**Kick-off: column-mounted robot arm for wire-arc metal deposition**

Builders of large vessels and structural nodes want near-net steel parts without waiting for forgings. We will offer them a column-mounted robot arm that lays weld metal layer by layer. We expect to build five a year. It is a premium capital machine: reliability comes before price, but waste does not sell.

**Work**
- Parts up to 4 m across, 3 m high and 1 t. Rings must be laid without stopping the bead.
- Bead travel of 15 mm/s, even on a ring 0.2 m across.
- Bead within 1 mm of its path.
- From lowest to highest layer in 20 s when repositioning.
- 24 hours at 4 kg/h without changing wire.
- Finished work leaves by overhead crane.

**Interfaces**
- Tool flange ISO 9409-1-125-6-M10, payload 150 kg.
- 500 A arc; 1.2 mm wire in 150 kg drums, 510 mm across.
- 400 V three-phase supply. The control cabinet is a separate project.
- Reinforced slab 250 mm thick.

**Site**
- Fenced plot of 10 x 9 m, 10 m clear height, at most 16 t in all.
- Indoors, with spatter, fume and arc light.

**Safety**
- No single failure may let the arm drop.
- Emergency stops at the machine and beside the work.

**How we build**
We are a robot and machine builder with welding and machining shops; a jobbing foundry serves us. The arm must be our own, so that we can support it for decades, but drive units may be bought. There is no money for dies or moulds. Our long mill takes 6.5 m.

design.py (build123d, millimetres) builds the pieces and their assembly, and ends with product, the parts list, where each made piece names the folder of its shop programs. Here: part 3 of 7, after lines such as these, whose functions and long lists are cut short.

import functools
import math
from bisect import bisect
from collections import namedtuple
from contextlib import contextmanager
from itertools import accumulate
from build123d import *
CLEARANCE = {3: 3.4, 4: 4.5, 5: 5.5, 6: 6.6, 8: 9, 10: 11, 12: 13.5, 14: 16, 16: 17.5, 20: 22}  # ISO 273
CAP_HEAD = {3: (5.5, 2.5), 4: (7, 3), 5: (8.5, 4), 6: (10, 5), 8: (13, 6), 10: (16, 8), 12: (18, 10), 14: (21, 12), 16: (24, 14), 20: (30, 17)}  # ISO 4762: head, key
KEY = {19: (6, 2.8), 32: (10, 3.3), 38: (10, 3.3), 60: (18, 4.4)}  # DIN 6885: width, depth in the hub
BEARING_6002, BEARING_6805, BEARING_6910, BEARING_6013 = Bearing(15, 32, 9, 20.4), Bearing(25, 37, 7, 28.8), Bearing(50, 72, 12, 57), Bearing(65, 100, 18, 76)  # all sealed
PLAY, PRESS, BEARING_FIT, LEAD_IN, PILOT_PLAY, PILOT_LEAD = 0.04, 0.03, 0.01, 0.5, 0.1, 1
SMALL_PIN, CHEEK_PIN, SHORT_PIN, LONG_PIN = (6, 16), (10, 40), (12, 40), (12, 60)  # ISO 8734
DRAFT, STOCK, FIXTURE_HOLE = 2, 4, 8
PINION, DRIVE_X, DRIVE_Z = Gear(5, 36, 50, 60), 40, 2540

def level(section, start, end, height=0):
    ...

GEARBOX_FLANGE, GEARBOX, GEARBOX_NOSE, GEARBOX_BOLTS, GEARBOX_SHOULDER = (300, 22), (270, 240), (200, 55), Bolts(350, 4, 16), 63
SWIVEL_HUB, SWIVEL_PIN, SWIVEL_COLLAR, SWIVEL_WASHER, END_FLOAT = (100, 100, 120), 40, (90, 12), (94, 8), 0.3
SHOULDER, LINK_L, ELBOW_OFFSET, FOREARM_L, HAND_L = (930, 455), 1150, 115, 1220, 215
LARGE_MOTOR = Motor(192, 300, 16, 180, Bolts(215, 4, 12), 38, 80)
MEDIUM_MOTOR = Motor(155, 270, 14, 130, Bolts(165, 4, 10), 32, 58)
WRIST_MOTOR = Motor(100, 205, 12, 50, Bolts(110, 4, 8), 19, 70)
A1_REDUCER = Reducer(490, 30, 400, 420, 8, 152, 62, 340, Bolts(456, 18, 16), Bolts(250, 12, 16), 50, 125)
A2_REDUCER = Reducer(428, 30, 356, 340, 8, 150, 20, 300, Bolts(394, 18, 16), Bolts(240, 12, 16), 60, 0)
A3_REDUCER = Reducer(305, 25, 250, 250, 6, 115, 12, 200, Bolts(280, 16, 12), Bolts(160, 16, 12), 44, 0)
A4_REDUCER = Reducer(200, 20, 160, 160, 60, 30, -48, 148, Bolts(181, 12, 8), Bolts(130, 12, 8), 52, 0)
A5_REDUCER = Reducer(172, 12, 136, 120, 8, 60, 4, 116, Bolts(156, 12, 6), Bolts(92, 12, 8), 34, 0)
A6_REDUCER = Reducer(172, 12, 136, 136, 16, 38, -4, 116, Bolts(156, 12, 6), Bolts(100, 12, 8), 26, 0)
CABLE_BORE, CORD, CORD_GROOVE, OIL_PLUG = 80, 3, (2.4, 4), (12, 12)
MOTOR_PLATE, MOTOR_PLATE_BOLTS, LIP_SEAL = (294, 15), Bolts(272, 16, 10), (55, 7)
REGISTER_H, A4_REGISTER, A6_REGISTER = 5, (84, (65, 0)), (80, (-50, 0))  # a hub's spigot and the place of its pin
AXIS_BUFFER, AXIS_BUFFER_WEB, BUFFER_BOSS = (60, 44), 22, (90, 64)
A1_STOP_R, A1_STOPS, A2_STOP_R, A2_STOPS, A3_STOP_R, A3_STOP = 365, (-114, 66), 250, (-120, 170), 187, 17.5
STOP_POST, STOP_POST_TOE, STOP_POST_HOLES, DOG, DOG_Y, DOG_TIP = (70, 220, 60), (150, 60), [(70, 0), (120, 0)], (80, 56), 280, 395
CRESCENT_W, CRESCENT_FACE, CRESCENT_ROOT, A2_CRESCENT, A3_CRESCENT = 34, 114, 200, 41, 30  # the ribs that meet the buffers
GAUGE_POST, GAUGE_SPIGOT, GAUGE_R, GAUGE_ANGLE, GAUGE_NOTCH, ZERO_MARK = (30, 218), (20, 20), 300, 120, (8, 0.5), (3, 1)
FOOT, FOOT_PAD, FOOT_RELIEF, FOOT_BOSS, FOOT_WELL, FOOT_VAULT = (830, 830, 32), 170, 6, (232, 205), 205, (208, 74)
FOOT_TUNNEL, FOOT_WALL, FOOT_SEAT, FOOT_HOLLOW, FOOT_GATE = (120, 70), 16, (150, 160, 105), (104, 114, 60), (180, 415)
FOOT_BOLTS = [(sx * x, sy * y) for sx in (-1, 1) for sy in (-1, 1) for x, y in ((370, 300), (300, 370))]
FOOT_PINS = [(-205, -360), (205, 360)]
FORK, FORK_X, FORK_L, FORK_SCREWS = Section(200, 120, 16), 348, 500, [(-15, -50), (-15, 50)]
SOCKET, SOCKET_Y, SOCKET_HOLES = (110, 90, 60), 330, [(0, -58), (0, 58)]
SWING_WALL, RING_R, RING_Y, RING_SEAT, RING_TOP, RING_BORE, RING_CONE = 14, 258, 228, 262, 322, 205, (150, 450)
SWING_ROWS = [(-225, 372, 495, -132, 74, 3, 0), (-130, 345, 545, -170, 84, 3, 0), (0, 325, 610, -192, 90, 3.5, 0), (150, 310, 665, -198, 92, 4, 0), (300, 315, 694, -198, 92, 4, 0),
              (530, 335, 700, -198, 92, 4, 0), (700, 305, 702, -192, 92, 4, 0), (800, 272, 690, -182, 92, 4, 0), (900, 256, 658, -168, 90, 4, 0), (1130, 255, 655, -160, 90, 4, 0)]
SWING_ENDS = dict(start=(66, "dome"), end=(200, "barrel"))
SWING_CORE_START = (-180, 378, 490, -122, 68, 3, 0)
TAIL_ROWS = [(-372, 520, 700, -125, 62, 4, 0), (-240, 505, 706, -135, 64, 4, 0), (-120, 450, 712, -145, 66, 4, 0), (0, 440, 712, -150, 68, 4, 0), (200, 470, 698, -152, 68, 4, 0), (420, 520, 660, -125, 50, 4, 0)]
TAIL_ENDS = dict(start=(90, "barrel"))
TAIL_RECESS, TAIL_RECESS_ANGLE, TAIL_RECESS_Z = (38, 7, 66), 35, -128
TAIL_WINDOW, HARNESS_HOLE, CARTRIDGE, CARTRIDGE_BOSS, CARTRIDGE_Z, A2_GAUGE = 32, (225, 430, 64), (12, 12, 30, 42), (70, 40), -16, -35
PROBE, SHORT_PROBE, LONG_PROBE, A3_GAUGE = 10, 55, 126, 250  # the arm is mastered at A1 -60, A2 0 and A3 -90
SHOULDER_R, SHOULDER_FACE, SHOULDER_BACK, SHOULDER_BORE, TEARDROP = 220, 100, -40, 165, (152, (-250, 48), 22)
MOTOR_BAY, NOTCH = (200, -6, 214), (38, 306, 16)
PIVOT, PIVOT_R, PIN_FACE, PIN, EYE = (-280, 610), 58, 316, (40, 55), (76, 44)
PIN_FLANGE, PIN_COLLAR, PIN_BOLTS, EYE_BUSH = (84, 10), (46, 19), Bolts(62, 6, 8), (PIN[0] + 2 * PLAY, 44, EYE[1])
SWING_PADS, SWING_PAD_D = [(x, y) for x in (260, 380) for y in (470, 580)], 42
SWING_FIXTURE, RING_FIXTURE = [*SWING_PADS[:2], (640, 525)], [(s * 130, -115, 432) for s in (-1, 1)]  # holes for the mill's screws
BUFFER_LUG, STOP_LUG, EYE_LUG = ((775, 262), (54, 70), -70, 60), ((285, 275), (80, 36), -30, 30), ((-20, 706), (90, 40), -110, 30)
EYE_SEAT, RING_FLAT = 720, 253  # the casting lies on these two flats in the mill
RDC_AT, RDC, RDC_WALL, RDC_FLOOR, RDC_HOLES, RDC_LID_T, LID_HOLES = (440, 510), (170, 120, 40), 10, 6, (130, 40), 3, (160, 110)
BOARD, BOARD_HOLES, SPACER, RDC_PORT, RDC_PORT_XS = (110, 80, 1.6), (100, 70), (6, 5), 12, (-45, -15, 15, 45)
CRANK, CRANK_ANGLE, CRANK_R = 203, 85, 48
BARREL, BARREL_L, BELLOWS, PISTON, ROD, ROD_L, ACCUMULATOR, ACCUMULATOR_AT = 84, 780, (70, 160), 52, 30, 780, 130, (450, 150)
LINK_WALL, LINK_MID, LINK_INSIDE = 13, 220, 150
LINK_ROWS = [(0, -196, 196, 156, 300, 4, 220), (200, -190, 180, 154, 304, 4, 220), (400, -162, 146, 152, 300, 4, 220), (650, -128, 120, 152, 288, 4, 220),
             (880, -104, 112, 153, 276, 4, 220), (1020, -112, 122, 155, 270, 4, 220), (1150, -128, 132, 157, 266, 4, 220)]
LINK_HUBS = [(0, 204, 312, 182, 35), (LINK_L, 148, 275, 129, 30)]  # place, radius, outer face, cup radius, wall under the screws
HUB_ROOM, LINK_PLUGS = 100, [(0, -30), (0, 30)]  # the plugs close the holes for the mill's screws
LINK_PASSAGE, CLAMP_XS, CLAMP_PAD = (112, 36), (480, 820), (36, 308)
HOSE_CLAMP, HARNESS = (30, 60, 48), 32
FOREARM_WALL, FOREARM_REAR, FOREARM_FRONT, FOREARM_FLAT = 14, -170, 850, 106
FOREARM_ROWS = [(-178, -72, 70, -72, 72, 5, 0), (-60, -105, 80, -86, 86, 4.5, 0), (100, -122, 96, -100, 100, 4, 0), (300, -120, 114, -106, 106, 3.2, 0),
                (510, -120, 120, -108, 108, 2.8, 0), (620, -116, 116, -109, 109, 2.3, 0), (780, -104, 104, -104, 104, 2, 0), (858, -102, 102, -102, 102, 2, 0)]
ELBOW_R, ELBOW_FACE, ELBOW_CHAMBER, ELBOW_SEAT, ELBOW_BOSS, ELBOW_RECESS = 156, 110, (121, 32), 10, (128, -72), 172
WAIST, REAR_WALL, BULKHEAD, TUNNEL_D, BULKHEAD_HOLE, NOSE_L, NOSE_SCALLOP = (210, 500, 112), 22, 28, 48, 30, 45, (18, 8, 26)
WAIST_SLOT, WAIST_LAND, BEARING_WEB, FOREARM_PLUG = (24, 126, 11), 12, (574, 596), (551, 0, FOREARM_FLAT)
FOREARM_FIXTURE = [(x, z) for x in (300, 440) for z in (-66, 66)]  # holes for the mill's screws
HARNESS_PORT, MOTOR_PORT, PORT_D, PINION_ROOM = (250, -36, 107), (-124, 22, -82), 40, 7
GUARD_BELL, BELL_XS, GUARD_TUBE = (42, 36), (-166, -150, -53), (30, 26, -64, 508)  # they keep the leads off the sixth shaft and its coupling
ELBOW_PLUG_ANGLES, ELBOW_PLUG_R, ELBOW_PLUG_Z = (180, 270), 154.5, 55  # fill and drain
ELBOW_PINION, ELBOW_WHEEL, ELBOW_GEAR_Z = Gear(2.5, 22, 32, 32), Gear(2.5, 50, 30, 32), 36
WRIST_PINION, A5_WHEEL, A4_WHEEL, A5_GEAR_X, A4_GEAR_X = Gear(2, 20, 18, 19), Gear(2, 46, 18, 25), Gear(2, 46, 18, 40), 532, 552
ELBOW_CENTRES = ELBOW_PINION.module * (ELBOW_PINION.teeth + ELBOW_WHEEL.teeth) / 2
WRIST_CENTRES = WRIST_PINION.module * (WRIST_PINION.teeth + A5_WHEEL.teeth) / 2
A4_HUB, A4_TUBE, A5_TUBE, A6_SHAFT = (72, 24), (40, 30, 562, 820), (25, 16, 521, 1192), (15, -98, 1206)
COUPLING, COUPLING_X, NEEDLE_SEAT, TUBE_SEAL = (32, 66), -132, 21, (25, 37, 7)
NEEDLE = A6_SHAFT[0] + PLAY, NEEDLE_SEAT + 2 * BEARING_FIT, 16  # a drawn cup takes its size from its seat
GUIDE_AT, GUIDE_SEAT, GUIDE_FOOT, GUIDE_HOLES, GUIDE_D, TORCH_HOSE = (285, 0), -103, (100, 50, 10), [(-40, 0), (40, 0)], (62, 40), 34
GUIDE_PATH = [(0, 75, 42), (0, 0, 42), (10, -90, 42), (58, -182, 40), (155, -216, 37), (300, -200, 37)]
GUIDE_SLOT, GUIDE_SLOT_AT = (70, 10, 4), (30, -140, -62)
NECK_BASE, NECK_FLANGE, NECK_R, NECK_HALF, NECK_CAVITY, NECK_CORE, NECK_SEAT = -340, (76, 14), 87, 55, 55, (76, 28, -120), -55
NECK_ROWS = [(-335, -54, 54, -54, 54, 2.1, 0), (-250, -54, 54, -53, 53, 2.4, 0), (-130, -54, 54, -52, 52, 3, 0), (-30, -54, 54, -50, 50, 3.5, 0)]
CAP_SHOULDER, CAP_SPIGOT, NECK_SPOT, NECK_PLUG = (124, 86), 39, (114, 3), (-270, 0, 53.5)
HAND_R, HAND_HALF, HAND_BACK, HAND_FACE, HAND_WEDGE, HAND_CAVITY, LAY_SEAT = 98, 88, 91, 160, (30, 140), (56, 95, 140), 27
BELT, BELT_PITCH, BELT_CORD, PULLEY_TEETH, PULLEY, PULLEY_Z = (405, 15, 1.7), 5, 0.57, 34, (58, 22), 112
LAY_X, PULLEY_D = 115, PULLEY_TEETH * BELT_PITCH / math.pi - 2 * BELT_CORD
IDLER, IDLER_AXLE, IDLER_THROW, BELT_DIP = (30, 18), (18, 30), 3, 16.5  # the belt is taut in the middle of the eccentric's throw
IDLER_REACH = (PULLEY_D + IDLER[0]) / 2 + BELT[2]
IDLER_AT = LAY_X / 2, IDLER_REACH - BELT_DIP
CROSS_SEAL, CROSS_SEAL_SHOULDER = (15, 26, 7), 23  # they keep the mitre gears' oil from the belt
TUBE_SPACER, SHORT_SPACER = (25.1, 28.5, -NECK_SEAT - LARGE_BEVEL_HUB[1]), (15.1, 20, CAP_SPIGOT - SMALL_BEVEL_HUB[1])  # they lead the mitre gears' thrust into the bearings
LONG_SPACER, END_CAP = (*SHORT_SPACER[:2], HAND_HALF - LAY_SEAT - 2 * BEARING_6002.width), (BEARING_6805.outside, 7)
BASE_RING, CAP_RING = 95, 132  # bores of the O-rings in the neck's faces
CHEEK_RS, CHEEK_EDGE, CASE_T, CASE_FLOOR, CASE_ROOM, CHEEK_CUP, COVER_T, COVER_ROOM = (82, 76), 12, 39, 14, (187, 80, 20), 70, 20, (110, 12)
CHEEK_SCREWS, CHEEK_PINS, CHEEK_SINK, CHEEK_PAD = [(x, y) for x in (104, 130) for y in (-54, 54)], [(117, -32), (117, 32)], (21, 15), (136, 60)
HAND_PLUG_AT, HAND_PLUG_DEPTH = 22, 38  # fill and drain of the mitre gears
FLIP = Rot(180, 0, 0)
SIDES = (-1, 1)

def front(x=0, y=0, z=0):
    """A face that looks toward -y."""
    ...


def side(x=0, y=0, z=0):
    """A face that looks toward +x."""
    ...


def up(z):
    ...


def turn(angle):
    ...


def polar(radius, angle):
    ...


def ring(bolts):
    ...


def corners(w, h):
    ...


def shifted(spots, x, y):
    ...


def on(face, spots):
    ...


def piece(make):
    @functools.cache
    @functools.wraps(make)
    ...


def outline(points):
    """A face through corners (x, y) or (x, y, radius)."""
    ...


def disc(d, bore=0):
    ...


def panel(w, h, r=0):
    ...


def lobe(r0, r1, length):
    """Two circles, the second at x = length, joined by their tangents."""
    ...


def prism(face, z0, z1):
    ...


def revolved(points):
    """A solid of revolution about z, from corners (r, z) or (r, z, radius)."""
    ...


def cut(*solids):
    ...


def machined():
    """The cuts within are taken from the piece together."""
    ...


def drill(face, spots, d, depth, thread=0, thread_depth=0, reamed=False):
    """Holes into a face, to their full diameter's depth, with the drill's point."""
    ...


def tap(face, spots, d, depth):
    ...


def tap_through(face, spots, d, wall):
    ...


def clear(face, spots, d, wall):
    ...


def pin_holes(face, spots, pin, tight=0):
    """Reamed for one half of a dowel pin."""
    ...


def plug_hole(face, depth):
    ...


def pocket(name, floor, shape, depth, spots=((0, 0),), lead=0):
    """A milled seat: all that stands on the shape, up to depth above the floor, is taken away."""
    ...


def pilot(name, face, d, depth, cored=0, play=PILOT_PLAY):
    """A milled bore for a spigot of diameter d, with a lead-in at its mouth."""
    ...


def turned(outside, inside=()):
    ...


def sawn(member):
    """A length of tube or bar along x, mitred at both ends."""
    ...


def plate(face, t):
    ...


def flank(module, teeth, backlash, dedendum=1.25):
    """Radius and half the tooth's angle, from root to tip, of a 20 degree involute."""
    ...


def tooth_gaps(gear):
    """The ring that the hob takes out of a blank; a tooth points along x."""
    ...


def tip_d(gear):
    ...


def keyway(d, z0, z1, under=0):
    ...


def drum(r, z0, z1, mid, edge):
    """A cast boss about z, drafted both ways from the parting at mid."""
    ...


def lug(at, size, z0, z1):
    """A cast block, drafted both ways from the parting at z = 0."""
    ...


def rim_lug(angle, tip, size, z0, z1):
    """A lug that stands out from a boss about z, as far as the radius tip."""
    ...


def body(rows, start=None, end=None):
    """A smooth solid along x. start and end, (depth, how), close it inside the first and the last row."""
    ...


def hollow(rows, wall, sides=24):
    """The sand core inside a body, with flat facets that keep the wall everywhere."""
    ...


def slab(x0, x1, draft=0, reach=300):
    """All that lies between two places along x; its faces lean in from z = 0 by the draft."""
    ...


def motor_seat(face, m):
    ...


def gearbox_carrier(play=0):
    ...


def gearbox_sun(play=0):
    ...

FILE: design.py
@piece
def make_gearbox_case():
    (w, t), (d, length) = GEARBOX_FLANGE, GEARBOX
    with BuildPart() as p:
        turned([(d - 20, -length, -160), (d, -160, 0), (GEARBOX_NOSE[0], 0, GEARBOX_NOSE[1])])
        extrude(panel(w, w, 20), -t)
        cut(gearbox_carrier(PLAY), gearbox_sun(PLAY))
        clear(up(0), ring(GEARBOX_BOLTS), GEARBOX_BOLTS.d, t)
        motor_seat(up(-length) * FLIP, LARGE_MOTOR)
    return p.part


@piece
def make_gearbox_output():
    with BuildPart() as p:
        add(gearbox_carrier())
        cut(gearbox_sun(PLAY))
        extrude(disc(PINION.bore), GEARBOX_SHOULDER + PINION.width)
        add(keyway(PINION.bore, 0, GEARBOX_SHOULDER + PINION.width - 2, under=0.3))
    return p.part


@piece
def make_gearbox_input():
    span = -GEARBOX[1], LARGE_MOTOR.shaft_length - GEARBOX[1]
    with BuildPart() as p:
        add(gearbox_sun())
        cut(prism(disc(LARGE_MOTOR.shaft), *span), keyway(LARGE_MOTOR.shaft, *span))
    return p.part


# Gears and shafts

def spur(gear):
    with BuildPart() as p:
        turned([(tip_d(gear), 0, gear.width)], [(gear.bore - PRESS, 0, gear.width)])
        extrude(tooth_gaps(gear), gear.width, mode=Mode.SUBTRACT)
        if gear.bore in KEY:
            cut(keyway(gear.bore, 0, gear.width))
    return p.part


@piece
def make_drive_pinion():
    return spur(PINION)


@piece
def make_elbow_pinion():
    return spur(ELBOW_PINION)


@piece
def make_elbow_wheel():
    return spur(ELBOW_WHEEL)


@piece
def make_wrist_pinion():
    return spur(WRIST_PINION)


@piece
def make_bend_wheel():
    return spur(A5_WHEEL)


@piece
def make_pulley():
    (flange, w), rim = PULLEY, 2
    with BuildPart() as p:
        turned([(flange, 0, rim), (PULLEY_D, rim, w)], [(BEARING_6002.bore, 0, w)])
    return p.part


def belt_loop(r):
    """Round both pulleys at the radius r, and under the idler."""
    x, y = IDLER_AT
    angle = math.degrees(math.atan2(y, x) + math.acos(IDLER_REACH / math.hypot(x, y)))
    with BuildLine(mode=Mode.PRIVATE) as loop:
        free = Line((x, -r), (0, -r))
        wrap = ThreePointArc(free @ 1, (-r, 0), polar(r, angle))
        span = Line(wrap @ 1, Vector(x, y) - polar(IDLER_REACH - r, angle))
        TangentArc(span @ 1, (x, r - BELT_DIP), tangent=span % 1)
        mirror(about=Plane.YZ.offset(x))
    return loop.edges()


@piece
def make_belt():
    r, (_, w, t) = PULLEY_D / 2, BELT
    with BuildPart() as p:
        with BuildSketch():
            make_face(belt_loop(r + t))
            make_face(belt_loop(r), mode=Mode.SUBTRACT)
        extrude(amount=w / 2, both=True)
    return p.part


def idler_race(play=0):
    r, top = IDLER_AXLE[0] / 2 + play, IDLER_AXLE[1]
    mid = top - IDLER[1] / 2
    return revolved([(0, 0), (r, 0), (r, mid - 2), (r + 2, mid), (r, mid + 2), (r, top), (0, top)])


@piece
def make_idler_axle():
    with BuildPart() as p:
        add(idler_race())
        clear(up(IDLER_AXLE[1]), [(IDLER_THROW, 0)], 6, IDLER_AXLE[1])
    return p.part


@piece
def make_idler_roller():
    with BuildPart() as p:
        add(prism(disc(IDLER[0]), IDLER_AXLE[1] - IDLER[1], IDLER_AXLE[1]))
        cut(idler_race(PLAY))
    return p.part


ROLL_JOURNAL = BEARING_6013.bore + BEARING_FIT, A4_HUB[1], A4_HUB[1] + BEARING_6013.width
ROLL_BORES = (TUBE_SEAL[1], 0, TUBE_SEAL[2]), (A4_WHEEL.bore, A4_TUBE[2] - A4_GEAR_X, ROLL_JOURNAL[2])


@piece
def make_roll_wheel():
    g, (seal, seat) = A4_WHEEL, ROLL_BORES
    with BuildPart() as p:
        turned([(tip_d(g), 0, g.width), (A4_HUB[0], g.width, A4_HUB[1]), ROLL_JOURNAL], [seal, (seal[0] - 4, seal[2], seat[1]), seat])
        extrude(tooth_gaps(g), g.width, mode=Mode.SUBTRACT)
    return p.part


@piece
def make_roll_tube():
    return plate(disc(A4_TUBE[0] + PRESS, A4_TUBE[1]), A4_TUBE[3] - A4_TUBE[2])


@piece
def make_bend_tube():
    d, bore, start, end = A5_TUBE
    with BuildPart() as p:
        extrude(disc(d + BEARING_FIT, bore), end - start)
        for face in (FLIP, up(end - start)):
            drill(face, [(0, 0)], NEEDLE_SEAT, NEEDLE[2] + 1, reamed=True)  # the gear that is pressed on over it closes the seat to N6
    return p.part


@piece
def make_flange_shaft():
    return plate(disc(A6_SHAFT[0]), A6_SHAFT[2] - A6_SHAFT[1])


@piece
def make_guard_bell():
    (d, bore), (start, collar, end) = GUARD_BELL, BELL_XS
    with BuildPart() as p:
        turned([(WRIST_MOTOR.spigot - PILOT_PLAY, start, collar), (d, collar, end)], [(bore, start, GUARD_TUBE[2]), (GUARD_TUBE[0] + 2 * PILOT_PLAY, GUARD_TUBE[2], end)])
    return p.part


@piece
def make_guard_tube():
    return plate(disc(*GUARD_TUBE[:2]), GUARD_TUBE[3] - GUARD_TUBE[2])


BEVEL_NOSE = FOREARM_L - A6_SHAFT[2]
CROSS_SHAFT = BEARING_6002.bore + BEARING_FIT, BEVEL_NOSE, PULLEY_Z + PULLEY[1]


@piece
def make_cross_shaft():
    with BuildPart() as p:
        turned([CROSS_SHAFT])
    return p.part


def spacer(bore, outside, length):
    with BuildPart() as p:
        turned([(outside, 0, length)], [(bore, 0, length)])
    return p.part


@piece
def make_tube_spacer():
    return spacer(*TUBE_SPACER)


@piece
def make_short_spacer():
    return spacer(*SHORT_SPACER)


@piece
def make_long_spacer():
    return spacer(*LONG_SPACER)


@piece
def make_coupling():
    d, length = COUPLING
    motor_end = FOREARM_REAR + WRIST_MOTOR.shaft_length - COUPLING_X
    with BuildPart() as p:
        turned([(d, 0, length)], [(WRIST_MOTOR.shaft, 0, motor_end), (10, motor_end, A6_SHAFT[1] - COUPLING_X), (A6_SHAFT[0], A6_SHAFT[1] - COUPLING_X, length)])
        cut(keyway(WRIST_MOTOR.shaft, 0, motor_end))
    return p.part


@piece
def make_mitre_gear(gear, hub):
    """Straight teeth that run to the apex at the origin; the hub lies along z."""
    m, cone = gear.module, gear.module * gear.teeth / math.sqrt(2)
    line = [(math.tan(math.pi / 4 + math.atan((r - cone) / cone)), a * math.sqrt(2)) for r, a in flank(m, gear.teeth * math.sqrt(2), 0.08 * m)]
    star = lambda z: Wire.make_polygon([(*polar(r * z, 360 * k / gear.teeth + s * a), z) for k in range(gear.teeth) for s in SIDES for r, a in line[::-s]])
    spot = lambda along, over: ((along + over) / math.sqrt(2), (along - over) / math.sqrt(2))
    toe, heel, bore = spot(cone - gear.width, -1.5 * m), spot(cone, -2 * m), (gear.bore - PRESS) / 2
    with BuildPart() as p:
        add(Solid.make_loft([star(cone / 4), star(hub[1] + 1)], ruled=True))
        add(revolved([(bore, toe[1]), toe, spot(cone - gear.width, 1.5 * m), spot(cone, 1.5 * m), heel, (hub[0] / 2, heel[1]), (hub[0] / 2, hub[1]), (bore, hub[1])]), mode=Mode.INTERSECT)
    return p.part


# Foot

FOOT_FLOOR = RING_SEAT - A1_REDUCER.length
FORK_SPOTS = [(s * (FORK_X + x), y) for s in SIDES for x, y in FORK_SCREWS]
FOOT_PAD_SPOTS = corners(FOOT[0] - FOOT_PAD - 10, FOOT[1] - FOOT_PAD - 10)
TUNNEL_TOP = FOOT_TUNNEL[1] + FOOT_WALL
FOOT_FACE = up(FOOT[2] - 2)
POST_SEATS = [FOOT_FACE * turn(angle) * Pos(A1_STOP_R, 0) * turn(-90) for angle in A1_STOPS]
GAUGE_SEAT = FOOT_FACE * Pos(*polar(GAUGE_R, GAUGE_ANGLE))


@functools.cache
def foot_skin():
    (r, top), (w, d, t) = FOOT_BOSS, FOOT
    with BuildPart() as p:
        extrude(up(FOOT_RELIEF) * panel(w, d, 50), t - FOOT_RELIEF, taper=DRAFT)
        for at in on(up(FOOT_RELIEF) * FLIP, FOOT_PAD_SPOTS):
            extrude(at * panel(FOOT_PAD, FOOT_PAD, 46), FOOT_RELIEF + STOCK, taper=DRAFT)
        for s in SIDES:
            extrude(Pos(s * (FORK_X + FORK_SCREWS[0][0]), 0, t) * panel(*FOOT_SEAT[:2], 20), FOOT_SEAT[2] + STOCK - t, taper=DRAFT)
        extrude(Pos(0, d / 4 - 4, t) * panel(FOOT_TUNNEL[0] + 2 * FOOT_WALL + 4, d / 2, 12), TUNNEL_TOP + STOCK - t, taper=DRAFT)
        add(revolved([(0, t), (r + 6, t), (r - 6, top, 5), (FOOT_WELL + 3, top, 5), (FOOT_WELL, FOOT_FLOOR + STOCK, 4), (0, FOOT_FLOOR + STOCK)]))
    return p.part


@functools.cache
def foot_cores():
    with BuildPart() as p:
        add(prism(disc(2 * FOOT_VAULT[0]), -30, FOOT_VAULT[1]))
        add(prism(Pos(0, FOOT[1] / 4 + 20) * panel(FOOT_TUNNEL[0], FOOT[1] / 2 + 40), -30, FOOT_TUNNEL[1]))
        extrude(disc(CABLE_BORE), FOOT_FLOOR + 40)
    return [p.part, *(prism(Pos(s * (FORK_X + FORK_SCREWS[0][0]), 0) * panel(*FOOT_HOLLOW[:2], 16), -30, FOOT_HOLLOW[2]) for s in SIDES)]


@piece
def make_foot():
    g, t = A1_REDUCER, FOOT[2]
    with BuildPart() as p:
        add(foot_skin())
        cut(*foot_cores())
        pocket("corner pads", FLIP, panel(FOOT_PAD + 4, FOOT_PAD + 4, 46), STOCK, FOOT_PAD_SPOTS)
        pocket("seat of the hub screws", up(FOOT_VAULT[1] + 3) * FLIP, disc(g.hub_bolts.circle + 32, g.hub_bolts.circle - 32), 3)
        pilot("seat of the reducer", up(FOOT_FLOOR + STOCK), g.hub, STOCK, CABLE_BORE - 10)
        pocket("seats of the fork pockets", up(FOOT_SEAT[2]), panel(*FOOT_SEAT[:2], 12), STOCK, [(s * (FORK_X + FORK_SCREWS[0][0]), 0) for s in SIDES])
        pocket("seat of the socket", up(TUNNEL_TOP), panel(SOCKET[0] + 6, SOCKET[1] + 56, 8), STOCK, [(0, SOCKET_Y)])
        pocket("spot faces", FOOT_FACE, disc(40), 2, [*FOOT_BOLTS, polar(GAUGE_R, GAUGE_ANGLE)])
        for seat in POST_SEATS:
            pocket("seats of the stop posts", seat, panel(STOP_POST_TOE[0] + STOP_POST[0] / 2 + 14, STOP_POST[2] + 8, 8), 2, [(STOP_POST_TOE[0] / 2 - STOP_POST[0] / 4, 0)])
            tap_through(seat, STOP_POST_HOLES, 20, t)
        drill(GAUGE_SEAT, [(0, 0)], GAUGE_SPIGOT[0], t, reamed=True)
        pocket("gate", up(FOOT_RELIEF - 1), panel(90, 24, 8), t, [(FOOT_GATE[0], FOOT_GATE[1] + 10)])
        clear(up(t), FOOT_BOLTS, 20, t)
        drill(up(t), FOOT_PINS, FIXTURE_HOLE, t + STOCK + 1, reamed=True)
        clear(up(FOOT_FLOOR), ring(g.hub_bolts), g.hub_bolts.d, FOOT_FLOOR - FOOT_VAULT[1])
        tap(up(FOOT_SEAT[2]), FORK_SPOTS, 16, 30)
        tap_through(Pos(0, SOCKET_Y, TUNNEL_TOP), SOCKET_HOLES, 8, FOOT_WALL)
        drill(up(TUNNEL_TOP), [(0, SOCKET_Y)], 60, FOOT_WALL + 1)
    return p.part


@piece
def make_stop_post():
    (w, h, t), (toe, toe_h) = STOP_POST, STOP_POST_TOE
    with BuildPart() as p:
        extrude(outline([(-w / 2, 0), (toe, 0), (toe, toe_h), (w / 2, toe_h, 15), (w / 2, h), (-w / 2, h)]), t)
        clear(front(0, toe_h, t / 2) * FLIP, STOP_POST_HOLES, 20, toe_h)
        tap(front(0, h, t / 2) * FLIP, [(0, 0)], 20, 34)
    return p.part

@piece
def make_axis_buffer():
    d, h = AXIS_BUFFER
    with BuildPart() as p:
        turned([(d, 0, h)], [(CLEARANCE[20], 0, AXIS_BUFFER_WEB), (CAP_HEAD[20][0] + 2, AXIS_BUFFER_WEB, h)])
    return p.part


@piece
def make_gauge_post():
    (d, h), (spigot, depth) = GAUGE_POST, GAUGE_SPIGOT
    with BuildPart() as p:
        turned([(spigot + 2 * PRESS, -depth, 0), (d, 0, h)])
        drill(up(h), [(0, 0)], GAUGE_NOTCH[0], 2)
    return p.part


@piece
def make_fork_pocket():
    spots = [(y, -x) for x, y in FORK_SCREWS]
    with BuildPart() as p:
        sawn(level(FORK, 0, FORK_L))
        drill(Pos(FORK_L / 2, 0, FORK.h / 2), spots, 28, FORK.wall + 1)
        clear(Pos(FORK_L / 2, 0, FORK.wall - FORK.h / 2), spots, 16, FORK.wall)
    return p.part


@piece
def make_foot_socket():
    w, d, h = SOCKET
    with BuildPart() as p:
        extrude(panel(w, d + 50, 8), 6)
        extrude(panel(w, d, 8), h)
        add([at * prism(disc(40), 0, 25) for at in on(front(0, d / 2, 38) * FLIP, [(-32, 0), (32, 0)])])
        clear(up(6), SOCKET_HOLES, 8, 6)
    return p.part


# Swing casting

RING_AXIS = front() * FLIP  # z up the first axis
RING_FACE = front(0, RING_SEAT) * turn(90)  # looks down; x toward the motor
SHOULDER_SEAT = Pos(*SHOULDER, SHOULDER_FACE)
EYE_FACE = front(EYE_LUG[0][0], EYE_SEAT, -70) * FLIP
A1_GAUGE_FACE, A2_GAUGE_FACE = front(0, DOG_Y + DOG[1] / 2 - 1, GAUGE_R) * FLIP, Pos(*SHOULDER) * Pos(*polar(A2_STOP_R, A2_GAUGE), CARTRIDGE_Z) * FLIP
A2_BUFFERS = [polar(A2_STOP_R, angle) for angle in A2_STOPS]


def stop_lugs(radius, buffers, gauge, face):
    """Lugs round a reducer's seat, for the axis' buffers and its mastering cartridge."""
    return [*(rim_lug(angle, radius + BUFFER_BOSS[1] / 2 + STOCK, BUFFER_BOSS, CARTRIDGE_Z, face + STOCK) for angle in buffers),
            rim_lug(gauge, radius + CARTRIDGE_BOSS[1] / 2, CARTRIDGE_BOSS, CARTRIDGE_Z, face + STOCK)]


@functools.cache
def swing_skin():
    low = RING_Y - STOCK
    with BuildPart() as p:
        add([body(SWING_ROWS, **SWING_ENDS), body(TAIL_ROWS, **TAIL_ENDS),
             RING_AXIS * turn(-90) * revolved([(0, low), (RING_R, low), (RING_R, RING_TOP, 25), RING_CONE, (0, RING_CONE[1])]),
             Pos(*SHOULDER) * drum(SHOULDER_R, SHOULDER_BACK, SHOULDER_FACE + STOCK, 0, 6),
             Pos(*PIVOT) * drum(PIVOT_R, TAIL_ROWS[0][3] - 16, PIN_FACE + STOCK, 0, 5),
             lug(*BUFFER_LUG), lug(*STOP_LUG), lug(*EYE_LUG), lug(RDC_AT, (RDC[0] + 12, RDC[1] + 12), -10, SHOULDER_FACE + STOCK),
             *(at * drum(SWING_PAD_D / 2 + 6, SWING_ROWS[4][3] - 3, 10, 0, 2) for at in on(up(0), SWING_PADS))])
        add([Pos(*SHOULDER) * boss for boss in stop_lugs(A2_STOP_R, A2_STOPS, A2_GAUGE, SHOULDER_FACE)])
        extrude(Pos(0, DOG_Y, RING_R - 20) * panel(*DOG, 12), DOG_TIP + STOCK - RING_R + 20, taper=DRAFT)
        add(turn(90) * slab(low, 2000, 0.5, 1500), mode=Mode.INTERSECT)
        split(bisect_by=Plane.XY.offset(-RING_FLAT))
    return p.part


@functools.cache
def swing_prints():
    (r, tip, tip_r), (w, z0, z1), floor = TEARDROP, MOTOR_BAY, PIN_FACE - PIN[1] - 15
    return [Pos(*SHOULDER) * turn(math.degrees(math.atan2(tip[1], tip[0]))) * prism(lobe(r, tip_r, math.hypot(*tip)), -240, -20),
            Pos(*SHOULDER) * revolved([(0, -135), (r - 10, -135), (SHOULDER_BORE + 12, -80), (SHOULDER_BORE + 12, 40), (SHOULDER_BORE, 55), (SHOULDER_BORE, SHOULDER_FACE + 50), (0, SHOULDER_FACE + 50)]),
            RING_AXIS * turn(-90) * revolved([(0, RING_Y - 60), (RING_R - 11, RING_Y - 60), (RING_R - 11, RING_SEAT - STOCK), (RING_BORE, RING_SEAT - STOCK), (RING_BORE, RING_TOP + 25), (RING_CONE[0] - 20, RING_CONE[1] - 14), (0, RING_CONE[1] - 14)]),
            RING_AXIS * Pos(0, -(z0 + z1) / 2) * prism(panel(w, z1 - z0, 4), RING_SEAT + 4, 790),
            RING_AXIS * Pos(EYE_LUG[0][0], 0) * prism(panel(EYE_LUG[1][0] + 20, 240), EYE_SEAT, 780),
            Pos(*PIVOT) * turn(TAIL_RECESS_ANGLE) * prism(lobe(*TAIL_RECESS), -190, TAIL_RECESS_Z),
            Pos(*PIVOT) * revolved([(0, -190), (TAIL_WINDOW, -190), (TAIL_WINDOW, floor - 15), (PIN[0] / 2 - STOCK, floor), (PIN[0] / 2 - STOCK, PIN_FACE + 40), (0, PIN_FACE + 40)])]


@functools.cache
def swing_core():
    with BuildPart() as p:
        add([hollow([SWING_CORE_START, *SWING_ROWS[2:-1]], SWING_WALL), hollow(TAIL_ROWS[1:], SWING_WALL),
             Pos(*PIVOT) * side(0, 0, -30) * prism(panel(120, 140, 40), -44, 60), Pos(*PIVOT) * prism(disc(2 * PIVOT_R + 22), -98, -15)])
        cut(EYE_FACE * prism(disc(50), -42, 0), SHOULDER_SEAT * prism(disc(2 * SHOULDER_R - 12), -44, 0), SHOULDER_SEAT * turn(A2_STOPS[1]) * Pos(A2_STOP_R - 20, 0) * prism(panel(90, 50, 20), -48, 0))
        add(swing_prints())
    return p.part


@piece
def make_swing_casting():
    a1, a2, pad_face = A1_REDUCER, A2_REDUCER, up(SWING_ROWS[4][3] - 3)
    with BuildPart() as p:
        add(swing_skin())
        cut(swing_core())
        with machined():
            pocket("rim of the skirt", RING_FACE * up(RING_SEAT - RING_Y), disc(2 * RING_R + 4, a1.outside), STOCK)
            pocket("seat of the first reducer", RING_FACE, disc(a1.outside + 2, 2 * RING_BORE - 6), STOCK)
            pilot("pilot of the first reducer", RING_FACE, a1.spigot, a1.sunk + 1, a1.spigot - 24)
            pocket("seat of the second reducer", SHOULDER_SEAT, disc(2 * SHOULDER_R + 4, 2 * SHOULDER_BORE - 6), STOCK)
            pilot("pilot of the second reducer", SHOULDER_SEAT, a2.spigot, a2.sunk + 1, a2.spigot - 24)
            pocket("seat of the converter box", Pos(*RDC_AT, SHOULDER_FACE), panel(RDC[0] + 12, RDC[1] + 12, 8), STOCK)
            pocket("face of the balancer boss", Pos(*PIVOT, PIN_FACE), disc(2 * PIVOT_R), STOCK)
            pocket("faces of the lugs", SHOULDER_SEAT, disc(BUFFER_BOSS[0] + 6), STOCK, [*A2_BUFFERS, polar(A2_STOP_R, A2_GAUGE)])
            pocket("tip of the dog", Pos(0, DOG_Y, DOG_TIP), panel(*DOG, 8), STOCK)
        with machined():
            tap(RING_FACE, ring(a1.case_bolts), a1.case_bolts.d, 24)
            tap(SHOULDER_SEAT, ring(a2.case_bolts), a2.case_bolts.d, 30)
            tap(Pos(*RDC_AT, SHOULDER_FACE), corners(*RDC_HOLES), 6, 12)
            tap_through(EYE_FACE, [(0, 0)], 20, 42)
            tap(SHOULDER_SEAT, A2_BUFFERS, 20, 32)
            plug_hole(A1_GAUGE_FACE, SHORT_PROBE)
            plug_hole(A2_GAUGE_FACE, SHOULDER_FACE - CARTRIDGE_Z + 1)
            tap(Pos(*PIVOT, PIN_FACE), ring(PIN_BOLTS), PIN_BOLTS.d, 18)
            drill(up(PIN_FACE), [PIVOT], PIN[0], PIN[1] + 20, reamed=True)
            drill(up(SHOULDER_FACE), [HARNESS_HOLE[:2]], HARNESS_HOLE[2], 45)
            drill(up(SHOULDER_FACE), SWING_FIXTURE, FIXTURE_HOLE, 35)
            drill(pad_face * Pos(*SWING_FIXTURE[2]) * FLIP, [(0, 0)], FIXTURE_HOLE, 35)
            drill(RING_AXIS, RING_FIXTURE, FIXTURE_HOLE, 58)
            for at in on(pad_face, SWING_PADS):
                tap_through(at * FLIP, [(0, 0)], 10, 30)
            for angle in (-60, -40, 20, 40, 60, *range(120, 241, 20)):
                drill(RING_AXIS * turn(angle + 10) * front(0, -RING_R, NOTCH[1]), [(0, 0)], NOTCH[0], NOTCH[2])
    return p.part


@piece
def make_mastering_cartridge(reach):
    """A gauge takes the cap's place and pushes the probe out, until it drops into the notch."""
    thread, length, d, h = CARTRIDGE
    with BuildPart() as p:
        add(revolved([(0, -reach), (PROBE / 2, 3 - reach), (PROBE / 2, -length), (thread / 2, -length), (thread / 2, 0), (d / 2, 0), (d / 2, h, 3), (0, h)]))
    return p.part


@piece
def make_oil_plug():
    d, length = OIL_PLUG
    with BuildPart() as p:
        extrude(disc(d), -length)
        with BuildSketch():
            RegularPolygon(d / 4, 6, major_radius=False)
        extrude(amount=-length / 2, mode=Mode.SUBTRACT)
    return p.part


SEAL_FLOOR = MOTOR_PLATE[1] - 4 - LIP_SEAL[1]


@piece
def make_motor_plate():
    (d, t), m = MOTOR_PLATE, LARGE_MOTOR
    with BuildPart() as p:
        turned([(d, 0, t)], [(m.shaft + 10, 0, SEAL_FLOOR), (LIP_SEAL[0], SEAL_FLOOR, SEAL_FLOOR + LIP_SEAL[1]), (m.spigot, SEAL_FLOOR + LIP_SEAL[1], t)])
        clear(up(t), ring(MOTOR_PLATE_BOLTS), MOTOR_PLATE_BOLTS.d, t)
        tap_through(up(t), ring(m.bolts), m.bolts.d, t)
    return p.part


@piece
def make_converter_box():
    w, d, h = RDC
    with BuildPart() as p:
        extrude(panel(w, d), h)
        pocket("room of the board", up(RDC_FLOOR), panel(w - 2 * RDC_WALL, d - 2 * RDC_WALL, 9), h - RDC_FLOOR)
        clear(up(RDC_FLOOR), corners(*RDC_HOLES), 6, RDC_FLOOR)
        tap_through(up(RDC_FLOOR), corners(*BOARD_HOLES), 3, RDC_FLOOR)
        tap(up(h), corners(*LID_HOLES), 4, 10)
        drill(front(0, -d / 2, h - 14), [(x, 0) for x in RDC_PORT_XS], RDC_PORT, RDC_WALL + 1)
    return p.part


@piece
def make_converter_lid():
    with BuildPart() as p:
        extrude(panel(*RDC[:2], 2), RDC_LID_T)
        clear(up(RDC_LID_T), corners(*LID_HOLES), 4, RDC_LID_T)
    return p.part


@piece
def make_resolver_board():
    with BuildPart() as p:
        extrude(panel(*BOARD[:2]), BOARD[2])
        with Locations(*corners(*BOARD_HOLES)):
            Hole(1.6)
    return p.part


# Balancer: x runs from the barrel's eye to the rod's

PIN_SPIGOT, JOURNAL = (PIN[0] - 2 * BEARING_FIT, -PIN[1], 0), (PIN[0], PIN_COLLAR[1], PIN_COLLAR[1] + EYE[1] + 2 * END_FLOAT)


@piece
def make_balancer_pin():
    flange, t = PIN_FLANGE
    with BuildPart() as p:
        turned([PIN_SPIGOT, (flange, 0, t), (PIN_COLLAR[0], t, PIN_COLLAR[1]), JOURNAL])
        clear(up(t), ring(PIN_BOLTS), PIN_BOLTS.d, t)
        tap(up(JOURNAL[2]), [(0, 0)], 16, 31)  # for the end washer's screw, or a puller
    return p.part


@piece
def make_balancer_barrel():
    r, (x, y) = ACCUMULATOR / 2, ACCUMULATOR_AT
    folds = [(BELLOWS[0] / 2 - 8 * (k % 2), BARREL_L + BELLOWS[1] * k / 12) for k in range(13)]
    with BuildPart() as p:
        extrude(disc(EYE[0]), EYE[1] / 2, both=True)
        add(side() * revolved([(0, 0), (20, 0), (20, 70), (BARREL / 2, 90), (BARREL / 2, BARREL_L), *folds, (0, folds[-1][1])]))
        for at in (Pos(x, 0), front(x) * FLIP):
            add(at * revolved([(0, 0), (18, 0), (18, y - r - 10), (r, y - r - 10, r - 20), (r, y + r + 10, r - 15), (12, y + r + 10), (12, y + r + 30), (0, y + r + 30)]))
        add(front(x + 160) * FLIP * prism(disc(16), 0, 80))
        add(Pos(x + 160, 100) * prism(disc(63), -14, 14))  # pressure gauge
        cut(side() * prism(disc(PISTON), 110, BARREL_L - 20), side() * prism(disc(ROD + 2 * PLAY), 110, BARREL_L + BELLOWS[1]))
        Hole(EYE_BUSH[1] / 2)
    return p.part


@piece
def make_balancer_rod():
    with BuildPart() as p:
        extrude(disc(EYE[0]), EYE[1] / 2, both=True)
        add([side() * prism(disc(ROD), -ROD_L, 0), side() * prism(disc(PISTON - 2 * PLAY), -ROD_L, 40 - ROD_L)])
        Hole(EYE_BUSH[1] / 2)
    return p.part


# Link arm

CRANK_AT = polar(CRANK, CRANK_ANGLE)
LINK_FLOORS = SHOULDER_FACE + A2_REDUCER.length, ELBOW_FACE + A3_REDUCER.length
CLAMP_HOLES = [(0, s * (HOSE_CLAMP[1] / 2 - 7)) for s in SIDES]
CRESCENTS = [(up(0), A2_STOP_R, A2_CRESCENT), (Pos(LINK_L, 0) * turn(180), A3_STOP_R, A3_CRESCENT)]
GAUGE_NOTCHES = [polar(A2_STOP_R, A2_GAUGE), *shifted([polar(A3_STOP_R, A3_GAUGE - 90)], LINK_L, 0)]


def crescent(radius, half_angle):
    h, half = CRESCENT_ROOT - CRESCENT_FACE, CRESCENT_W / 2
    tip = half - h * math.tan(math.radians(DRAFT))
    rib = turn(180) * revolved([(radius - half, 0), (radius + half, 0), (radius + tip, h, 3), (radius - tip, h, 3)])
    ends = Solid.extrude_taper(outline([(0, 0), polar(2 * radius, -half_angle), polar(2 * radius, half_angle)]), (0, 0, h + 1), DRAFT)
    return up(CRESCENT_ROOT) * FLIP * (rib & ends)


@functools.cache
def link_skin():
    with BuildPart() as p:
        add([body(LINK_ROWS), *(Pos(x, 0) * turn(180 * (x == 0)) * drum(r, LINK_INSIDE, face, LINK_MID, 12) for x, r, face, _, _ in LINK_HUBS),
             *(Pos(x, 0) * drum(CLAMP_PAD[0] + 4, LINK_MID - 10, CLAMP_PAD[1] + STOCK, LINK_MID, 3) for x in CLAMP_XS)])
        cut(*(Pos(x, 0) * revolved([(0, floor + wall + STOCK), (cup - 30, floor + wall + STOCK, 5), (cup - 20, face + 1), (0, face + 1)]) for (x, _, face, cup, wall), floor in zip(LINK_HUBS, LINK_FLOORS)))
        add([at * crescent(radius, half_angle) for at, radius, half_angle in CRESCENTS])
        add(Pos(*CRANK_AT) * drum(CRANK_R, LINK_MID - 30, PIN_FACE + STOCK, LINK_MID, 5))
        cut(Pos(*CRANK_AT, PIN_FACE) * revolved([(0, 5 - PIN[1]), (14, 5 - PIN[1], 4), (PIN[0] / 2 - 3, STOCK), (0, STOCK)]))
    return p.part


@functools.cache
def link_prints():
    return [Pos(x, 0) * turn(90) * revolved([(0, LINK_INSIDE - 50), (cup, LINK_INSIDE - 50), (cup, floor - STOCK, 4), (HUB_ROOM / 2, floor - STOCK), (HUB_ROOM / 2 - 3, floor + 2), (0, floor + 2)])
            for (x, _, _, cup, _), floor in zip(LINK_HUBS, LINK_FLOORS)]


@functools.cache
def link_core():
    with BuildPart() as p:
        add(hollow(LINK_ROWS, LINK_WALL))
        cut(*(Pos(x, 0) * prism(disc(2 * (cup + LINK_WALL + 2)), 0, face) for x, _, face, cup, _ in LINK_HUBS))
        add([side(0, 0, LINK_MID - 22) * prism(panel(*LINK_PASSAGE, 17), 0, LINK_L), *link_prints()])
    return p.part


@piece
def make_link_arm():
    with BuildPart() as p:
        add(link_skin())
        cut(link_core())
        with machined():
            for (x, _, _, _, wall), floor, g in zip(LINK_HUBS, LINK_FLOORS, (A2_REDUCER, A3_REDUCER)):
                pilot("seat of the reducer hub", Pos(x, 0, floor - STOCK) * FLIP, g.hub, STOCK, HUB_ROOM - 10)
                pocket("seat of the hub screws", Pos(x, 0, floor + wall), disc(g.hub_bolts.circle + 30, g.hub_bolts.circle - 30), STOCK)
                clear(Pos(x, 0, floor + wall), ring(g.hub_bolts), g.hub_bolts.d, wall)
                tap_through(Pos(x, 0, floor + wall + STOCK), LINK_PLUGS, OIL_PLUG[0], wall + STOCK)
            pocket("face of the crank", Pos(*CRANK_AT, PIN_FACE), disc(2 * CRANK_R), STOCK)
            pocket("seats of the harness clamps", up(CLAMP_PAD[1]), disc(2 * CLAMP_PAD[0] + 8), STOCK, [(x, 0) for x in CLAMP_XS])
            drill(up(PIN_FACE), [CRANK_AT], PIN[0], PIN[1] + 2, reamed=True)
            tap(Pos(*CRANK_AT, PIN_FACE), ring(PIN_BOLTS), PIN_BOLTS.d, 18)
            for at in on(up(CRESCENT_FACE), GAUGE_NOTCHES):
                drill(at * FLIP, [(0, 0)], *GAUGE_NOTCH)
            tap(up(CLAMP_PAD[1]), [h for x in CLAMP_XS for h in shifted(CLAMP_HOLES, x, 0)], 6, 14)
    return p.part


@piece
def make_harness_clamp():
    with BuildPart() as p:
        extrude(panel(*HOSE_CLAMP[:2], 6), HOSE_CLAMP[2])
        cut(side(z=HOSE_CLAMP[2] / 2) * prism(disc(HARNESS + 1), -HOSE_CLAMP[0], HOSE_CLAMP[0]))
        clear(up(HOSE_CLAMP[2]), CLAMP_HOLES, 6, HOSE_CLAMP[2])
    return p.part


# Forearm: x is the fourth axis, and the elbow lies ELBOW_OFFSET under it

ELBOW_AT, ELBOW_MOTOR_AT = Pos(0, -ELBOW_OFFSET), Pos(ELBOW_CENTRES, -ELBOW_OFFSET)
WAIST_SEATS = [side(WAIST[1], s * WRIST_CENTRES) * turn(90 * s) for s in (1, -1)]  # fourth and fifth motor
REAR_SEAT = side(FOREARM_REAR) * turn(-90)
GUIDE_FACE = Pos(*GUIDE_AT, GUIDE_SEAT) * FLIP
ELBOW_PLUG_FACES = [ELBOW_AT * turn(a) * side(ELBOW_PLUG_R, 0, ELBOW_PLUG_Z) for a in ELBOW_PLUG_ANGLES]
A3_BUFFER, A3_GAUGE_FACE = ELBOW_AT * turn(A3_STOP) * Pos(A3_STOP_R, 0, ELBOW_FACE), ELBOW_AT * Pos(*polar(A3_STOP_R, A3_GAUGE), CARTRIDGE_Z) * FLIP
FOREARM_PORTS = [Pos(*HARNESS_PORT), Pos(*MOTOR_PORT) * FLIP]


def both_sides(x, y, half):
    return [Pos(x, y, half), Pos(x, y, -half) * FLIP]


@functools.cache
def forearm_skin():
    with BuildPart() as p:
        add(body(FOREARM_ROWS))
        split(bisect_by=Plane.XY.offset(-FOREARM_FLAT))
        split(bisect_by=Plane.XY.offset(FOREARM_FLAT), keep=Keep.BOTTOM)
        add([ELBOW_AT * turn(-120) * drum(ELBOW_R, -6, ELBOW_FACE + STOCK, 0, 3), ELBOW_MOTOR_AT * turn(90) * drum(*ELBOW_BOSS, 36, 0, 14)])
        add([ELBOW_AT * boss for boss in stop_lugs(A3_STOP_R, [A3_STOP], A3_GAUGE, ELBOW_FACE)])
        add(slab(FOREARM_REAR - STOCK, FOREARM_FRONT + STOCK, 1.2), mode=Mode.INTERSECT)
    return p.part


@functools.cache
def forearm_prints():
    x0, x1, w = WAIST
    return [ELBOW_AT * prism(disc(2 * ELBOW_CHAMBER[0]), ELBOW_CHAMBER[1], ELBOW_FACE + 50),
            ELBOW_MOTOR_AT * prism(panel(ELBOW_RECESS, ELBOW_RECESS, 24), -160, ELBOW_SEAT - STOCK),
            front((x0 + x1 - STOCK) / 2) * prism(panel(x1 - x0 - STOCK - 2, w, 6), -170, 170),
            side() * prism(disc(A4_REDUCER.spigot - 2 * STOCK), FOREARM_FRONT - 90, FOREARM_FRONT + 80),
            side() * prism(disc(TUNNEL_D - 2 * STOCK), FOREARM_REAR - 50, COUPLING_X)]


@functools.cache
def forearm_core():
    with BuildPart() as p:
        add(hollow(FOREARM_ROWS, FOREARM_WALL))
        cut(slab(FOREARM_REAR - 20, FOREARM_REAR + REAR_WALL), slab(WAIST[1] - STOCK, WAIST[1] + BULKHEAD), slab(*BEARING_WEB), slab(FOREARM_FRONT - NOSE_L, FOREARM_FRONT + 20),
            ELBOW_AT * prism(disc(2 * ELBOW_R - 4), ELBOW_CHAMBER[1] - FOREARM_WALL, ELBOW_FACE),
            ELBOW_MOTOR_AT * prism(panel(ELBOW_RECESS + 20, ELBOW_RECESS + 20, 34), -ELBOW_FACE, 38),
            GUIDE_FACE * prism(panel(GUIDE_FOOT[0] + 10, 30, 14), -26, 0), A3_BUFFER * Pos(-20, 0) * prism(panel(90, 50, 20), -48, 0))
        add([*forearm_prints(), side() * prism(disc(TUNNEL_D), COUPLING_X - 10, BELL_XS[2] + 6), side() * prism(disc(BEARING_6013.outside - 2 * STOCK), BEARING_WEB[0] - 1, BEARING_WEB[1] + 1),
             ELBOW_MOTOR_AT * prism(disc(tip_d(ELBOW_PINION) + 2 * PINION_ROOM), ELBOW_CHAMBER[1], ELBOW_GEAR_Z + ELBOW_PINION.width + PINION_ROOM)])
    return p.part


@piece
def make_forearm():
    a3, a4, m, w = A3_REDUCER, A4_REDUCER, MEDIUM_MOTOR, WRIST_MOTOR
    elbow, motor, nose = ELBOW_AT * up(ELBOW_FACE), ELBOW_MOTOR_AT * up(ELBOW_SEAT) * FLIP, side(FOREARM_FRONT)
    with BuildPart() as p:
        add(forearm_skin())
        cut(forearm_core())
        with machined():
            pocket("seat of the third reducer", elbow, disc(2 * ELBOW_R + 8, 2 * ELBOW_CHAMBER[0] - 8), STOCK)
            pilot("pilot of the third reducer", elbow, a3.spigot, a3.sunk + 1, a3.spigot - 24)
            pocket("faces of the lugs", elbow, disc(BUFFER_BOSS[0] + 6), STOCK, [polar(A3_STOP_R, angle) for angle in (A3_STOP, A3_GAUGE)])
            pocket("seat of the elbow motor", motor, panel(m.side + 2, m.side + 2, m.side / 8), STOCK)
            pilot("pilot of the elbow motor", motor, m.spigot, 4)
            pocket("seat of the hose guide", GUIDE_FACE, panel(GUIDE_FOOT[0] + 14, GUIDE_FOOT[1] + 60, 12), STOCK)
            pocket("seat of the fourth reducer", nose, disc(a4.outside + 12, a4.spigot - 20), STOCK)
            pilot("pilot of the fourth reducer", nose, a4.spigot, NOSE_L + 2, a4.spigot - 32)
            for half in (up(0), FLIP):
                pocket("seat of the sixth motor", half * Pos(FOREARM_REAR - WAIST_SLOT[0] / 2, 0, -1), panel(WAIST_SLOT[0], 180, WAIST_SLOT[2]), 78)
                pocket("seats of the waist motors", half * front(WAIST[1] - WAIST_SLOT[0] / 2, -WAIST_LAND), panel(*WAIST_SLOT), 110)
        with machined():
            drill(motor, [(0, 0)], tip_d(ELBOW_PINION) + 2, ELBOW_CHAMBER[1] - ELBOW_SEAT + 1)
            tap(elbow, ring(a3.case_bolts), a3.case_bolts.d, 28)
            tap_through(motor, ring(m.bolts), m.bolts.d, 28)
            tap(A3_BUFFER, [(0, 0)], 20, 32)
            plug_hole(A3_GAUGE_FACE, ELBOW_FACE - CARTRIDGE_Z + 1)
            tap(GUIDE_FACE, GUIDE_HOLES, 8, 18)
            tap(nose, ring(a4.case_bolts), a4.case_bolts.d, 22)
            for seat in (*WAIST_SEATS, REAR_SEAT):
                drill(seat * FLIP, [(0, 0)], w.spigot, BULKHEAD + 1, reamed=True)
                tap(seat * FLIP, ring(w.bolts), w.bolts.d, 15)
            drill(side(WAIST[1] - STOCK) * FLIP, [(0, 0)], BULKHEAD_HOLE, BULKHEAD + STOCK + 1, reamed=True)
            drill(side(WAIST[1] - STOCK) * FLIP, [(0, 0)], GUARD_TUBE[0] + 0.5, GUARD_TUBE[3] - WAIST[1] + STOCK + 0.5)
            drill(side(WAIST[1] + BULKHEAD), [(0, 0)], BEARING_6805.outside - BEARING_FIT, BEARING_6805.width + 1, reamed=True)
            drill(side(BEARING_WEB[1]), [(0, 0)], BEARING_6013.outside - BEARING_FIT, BEARING_WEB[1] - BEARING_WEB[0] + 1, reamed=True)
            drill(up(FOREARM_ROWS[-1][4] + 1), [(FOREARM_FRONT - 5, 0)], ZERO_MARK[0], ZERO_MARK[1] + 1)
            for k in range(a4.case_bolts.count):
                drill(Rot(360 * k / a4.case_bolts.count, 0, 0) * up(FOREARM_ROWS[-2][4]), [(FOREARM_FRONT - NOSE_SCALLOP[2], 0)], *NOSE_SCALLOP[:2])
            for half in (up(0), FLIP):
                drill(half * front(0, FOREARM_ROWS[3][1]), FOREARM_FIXTURE, FIXTURE_HOLE, 45)
            for face in both_sides(*FOREARM_PLUG):
                tap_through(face, [(0, 0)], OIL_PLUG[0], FOREARM_WALL)
            for face in ELBOW_PLUG_FACES:
                plug_hole(face, ELBOW_R - ELBOW_CHAMBER[0])
            for face in FOREARM_PORTS:
                drill(face, [(0, 0)], PORT_D, 28)
    return p.part


@piece
def make_hose_guide():
    path = Edge.make_spline([Vector(point) for point in GUIDE_PATH])
    mouth = Plane(path @ 0, z_dir=path % 0)
    with BuildPart() as p:
        sweep(mouth * disc(GUIDE_D[0]), path)
        extrude(panel(*GUIDE_FOOT[:2], 10), GUIDE_FOOT[2])
        extrude(panel(36, GUIDE_FOOT[1] - 10, 6), GUIDE_PATH[1][2] - 12)
        sweep(mouth * disc(GUIDE_D[1]), path, mode=Mode.SUBTRACT)
        cut(Pos(*GUIDE_SLOT_AT[:2], GUIDE_PATH[2][2]) * turn(GUIDE_SLOT_AT[2]) * prism(panel(*GUIDE_SLOT), 0, GUIDE_D[0]))
        clear(up(GUIDE_FOOT[2]), GUIDE_HOLES, 8, GUIDE_FOOT[2])
    return p.part


# Wrist: the origin is where the last three axes meet

NECK_FACE = side(NECK_BASE) * FLIP
NECK_RINGS = [(NECK_FACE, BASE_RING), (up(NECK_HALF), CAP_RING)]
SHANK_PLUG_FACES = both_sides(*NECK_PLUG)
HEAD_PLUG_FACES = [turn(90 * s) * side(NECK_R + 1) for s in SIDES]  # fill and drain of the mitre gears


@functools.cache
def neck_skin():
    r, t = NECK_FLANGE
    with BuildPart() as p:
        add(side(NECK_BASE) * prism(disc(2 * r), -t, 2 * t))
        add(slab(NECK_BASE - STOCK, NECK_BASE + t + 2, 1.2), mode=Mode.INTERSECT)
        add([body(NECK_ROWS), drum(NECK_R + 1, -NECK_HALF - STOCK, NECK_HALF + STOCK, 0, 3)])
    return p.part


@functools.cache
def neck_core():
    wide, narrow, end = NECK_CORE
    with BuildPart() as p:
        add(side() * revolved([(0, NECK_BASE - 50), (wide / 2, NECK_BASE - 50), (wide / 2, end, 10), (narrow / 2, end + 25), (narrow / 2, 0), (0, 0)]))
        extrude(disc(2 * NECK_CAVITY), NECK_HALF + 35, both=True)
    return p.part


@piece
def make_wrist_neck():
    a4, a5, b = A4_REDUCER, A5_REDUCER, BEARING_6805
    with BuildPart() as p:
        add(neck_skin())
        cut(neck_core())
        pocket("face toward the forearm", NECK_FACE, disc(2 * NECK_FLANGE[0] + 6, NECK_CORE[0] - 6), STOCK)
        pilot("pilot of the hub", NECK_FACE, A4_REGISTER[0], REGISTER_H + 1, A4_REGISTER[0] - 32, play=PLAY)
        pin_holes(NECK_FACE, A4_REGISTER[1:], SMALL_PIN)
        drill(up(NECK_FLANGE[0]), [(NECK_BASE + NECK_FLANGE[1] / 2, 0)], *ZERO_MARK)
        cut(side(NECK_BASE + NECK_FLANGE[1]) * prism(disc(2 * NECK_FLANGE[0] + 6, NECK_SPOT[0]), 0, NECK_SPOT[1]))  # seat of the screw heads
        for face in SHANK_PLUG_FACES:
            tap_through(face, [(0, 0)], OIL_PLUG[0], 18)
        for face in HEAD_PLUG_FACES:
            plug_hole(face, NECK_R + 2 - NECK_CAVITY)
        for face in (up(NECK_HALF), up(-NECK_HALF) * FLIP):
            pocket("side of the head", face, disc(2 * NECK_R + 4, 2 * NECK_CAVITY - 6), STOCK)
            pilot("pilot", face, a5.spigot, a5.sunk + 1, a5.spigot - 40)
            tap(face, ring(a5.case_bolts), a5.case_bolts.d, 15)
        clear(NECK_FACE, ring(a4.hub_bolts), a4.hub_bolts.d, NECK_FLANGE[1])
        for face, bore in NECK_RINGS:
            pocket("groove of the O-ring", face * up(-CORD_GROOVE[0]), disc(bore + CORD + CORD_GROOVE[1], bore + CORD - CORD_GROOVE[1]), CORD_GROOVE[0])
        drill(side(NECK_R + 1), [(0, 0)], b.outside - BEARING_FIT, NECK_R + 1 - NECK_SEAT + b.width, reamed=True)  # through the head, so that the bearing's shoulder takes the thrust
    return p.part


CAP_TOP = HAND_HALF + BEARING_6910.width
CAP_SEAL_FLOOR, CHEEK_SEAL_FLOOR = (mouth - PILOT_LEAD - CROSS_SEAL[2] for mouth in (CAP_TOP - BEARING_6002.width, CASE_FLOOR))


@piece
def make_neck_cap():
    g, b = A5_REDUCER, BEARING_6002
    rim, seat = NECK_HALF + g.flange, b.outside - BEARING_FIT
    with BuildPart() as p:
        turned([(44, CAP_SPIGOT, NECK_HALF - g.sunk), (g.spigot - PLAY, NECK_HALF - g.sunk, NECK_HALF), (g.outside, NECK_HALF, rim), (CAP_SHOULDER[0], rim, CAP_SHOULDER[1]),
                (BEARING_6910.race - 1, CAP_SHOULDER[1], HAND_HALF), (BEARING_6910.bore + BEARING_FIT, HAND_HALF, CAP_TOP)],
               [(seat, CAP_SPIGOT, CAP_SPIGOT + b.width), (CROSS_SEAL_SHOULDER, CAP_SPIGOT + b.width, CAP_SEAL_FLOOR),
                (CROSS_SEAL[1], CAP_SEAL_FLOOR, CAP_TOP - b.width), (seat, CAP_TOP - b.width, CAP_TOP)])
        clear(up(rim), ring(g.case_bolts), g.case_bolts.d, g.flange)
        drill(turn(180) * side(g.outside / 2, 0, rim - g.flange / 2), [(0, 0)], *ZERO_MARK)
    return p.part


HAND_FLANK = math.degrees(math.atan2(HAND_R + 2 - HAND_WEDGE[0], HAND_WEDGE[1] - HAND_BACK))
HAND_PLUG_FACES = [half * Pos(HAND_BACK, HAND_WEDGE[0]) * turn(HAND_FLANK) * front(HAND_PLUG_AT) * FLIP for half in (up(0), FLIP)]

@functools.cache
def hand_skin():
    (back, shoulder), face, mouth = HAND_WEDGE, HAND_FACE + STOCK, A6_REDUCER.spigot / 2 - STOCK
    flat = [(HAND_BACK, HAND_HALF + 2.5), (shoulder, HAND_HALF + 3.5), (face, HAND_HALF + 2.5)]
    with BuildPart() as p:
        add(side() * revolved([(0, HAND_BACK), (HAND_R - 2, HAND_BACK), (HAND_R, shoulder), (HAND_R - 1, face), (0, face)]))
        extrude(outline([(HAND_BACK, -back, 6), (shoulder, -HAND_R - 2), (face, -HAND_R - 2), (face, HAND_R + 2), (shoulder, HAND_R + 2), (HAND_BACK, back, 6)]), HAND_R + 2, both=True, mode=Mode.INTERSECT)
        add([side(shoulder) * lug((0, s * HAND_HALF), CHEEK_PAD, HAND_BACK - shoulder, STOCK) for s in SIDES])
        add(front() * prism(outline([(x, s * z) for s in SIDES for x, z in flat[::s]]), -HAND_R - 2, HAND_R + 2), mode=Mode.INTERSECT)
        cut(side() * revolved([(0, HAND_CAVITY[2]), (mouth - 1, HAND_CAVITY[2], 3), (mouth, face), (0, face)]))
    return p.part


@piece
def make_hand_housing():
    g, b, face = A6_REDUCER, BEARING_6002, side(HAND_FACE)
    with BuildPart() as p:
        add(hand_skin())
        pocket("seat of the sixth reducer", face, disc(2 * HAND_R + 6, g.spigot - 20), STOCK)
        pilot("pilot", face, g.spigot, g.sunk + 1, g.spigot - 32)
        pocket("room of the mitre gears", side(HAND_CAVITY[1]), disc(HAND_CAVITY[0]), HAND_CAVITY[2] - HAND_CAVITY[1])
        for flat in (up(HAND_HALF), up(-HAND_HALF) * FLIP):
            pocket("seat of the cheek", flat, panel(100, CHEEK_PAD[0] + 14, 12), HAND_R - HAND_HALF, [((HAND_BACK + HAND_FACE) / 2, 0)])
            tap(flat, CHEEK_SCREWS, 10, 28)
            pin_holes(flat, CHEEK_PINS, CHEEK_PIN, PRESS)
        for flank_face in HAND_PLUG_FACES:
            plug_hole(flank_face, HAND_PLUG_DEPTH)
        drill(front(HAND_FACE - 5, HAND_R) * FLIP, [(0, 0)], ZERO_MARK[0], ZERO_MARK[1] + 1)
        tap(face, ring(g.case_bolts), g.case_bolts.d, 15)
        drill(up(HAND_HALF), [(LAY_X, 0)], b.outside - BEARING_FIT, HAND_HALF - LAY_SEAT, reamed=True)
    return p.part


def cheek_shape():
    return lobe(*CHEEK_RS, LAY_X)


CHEEK_FLOOR = NECK_HALF + A5_REDUCER.length - HAND_HALF
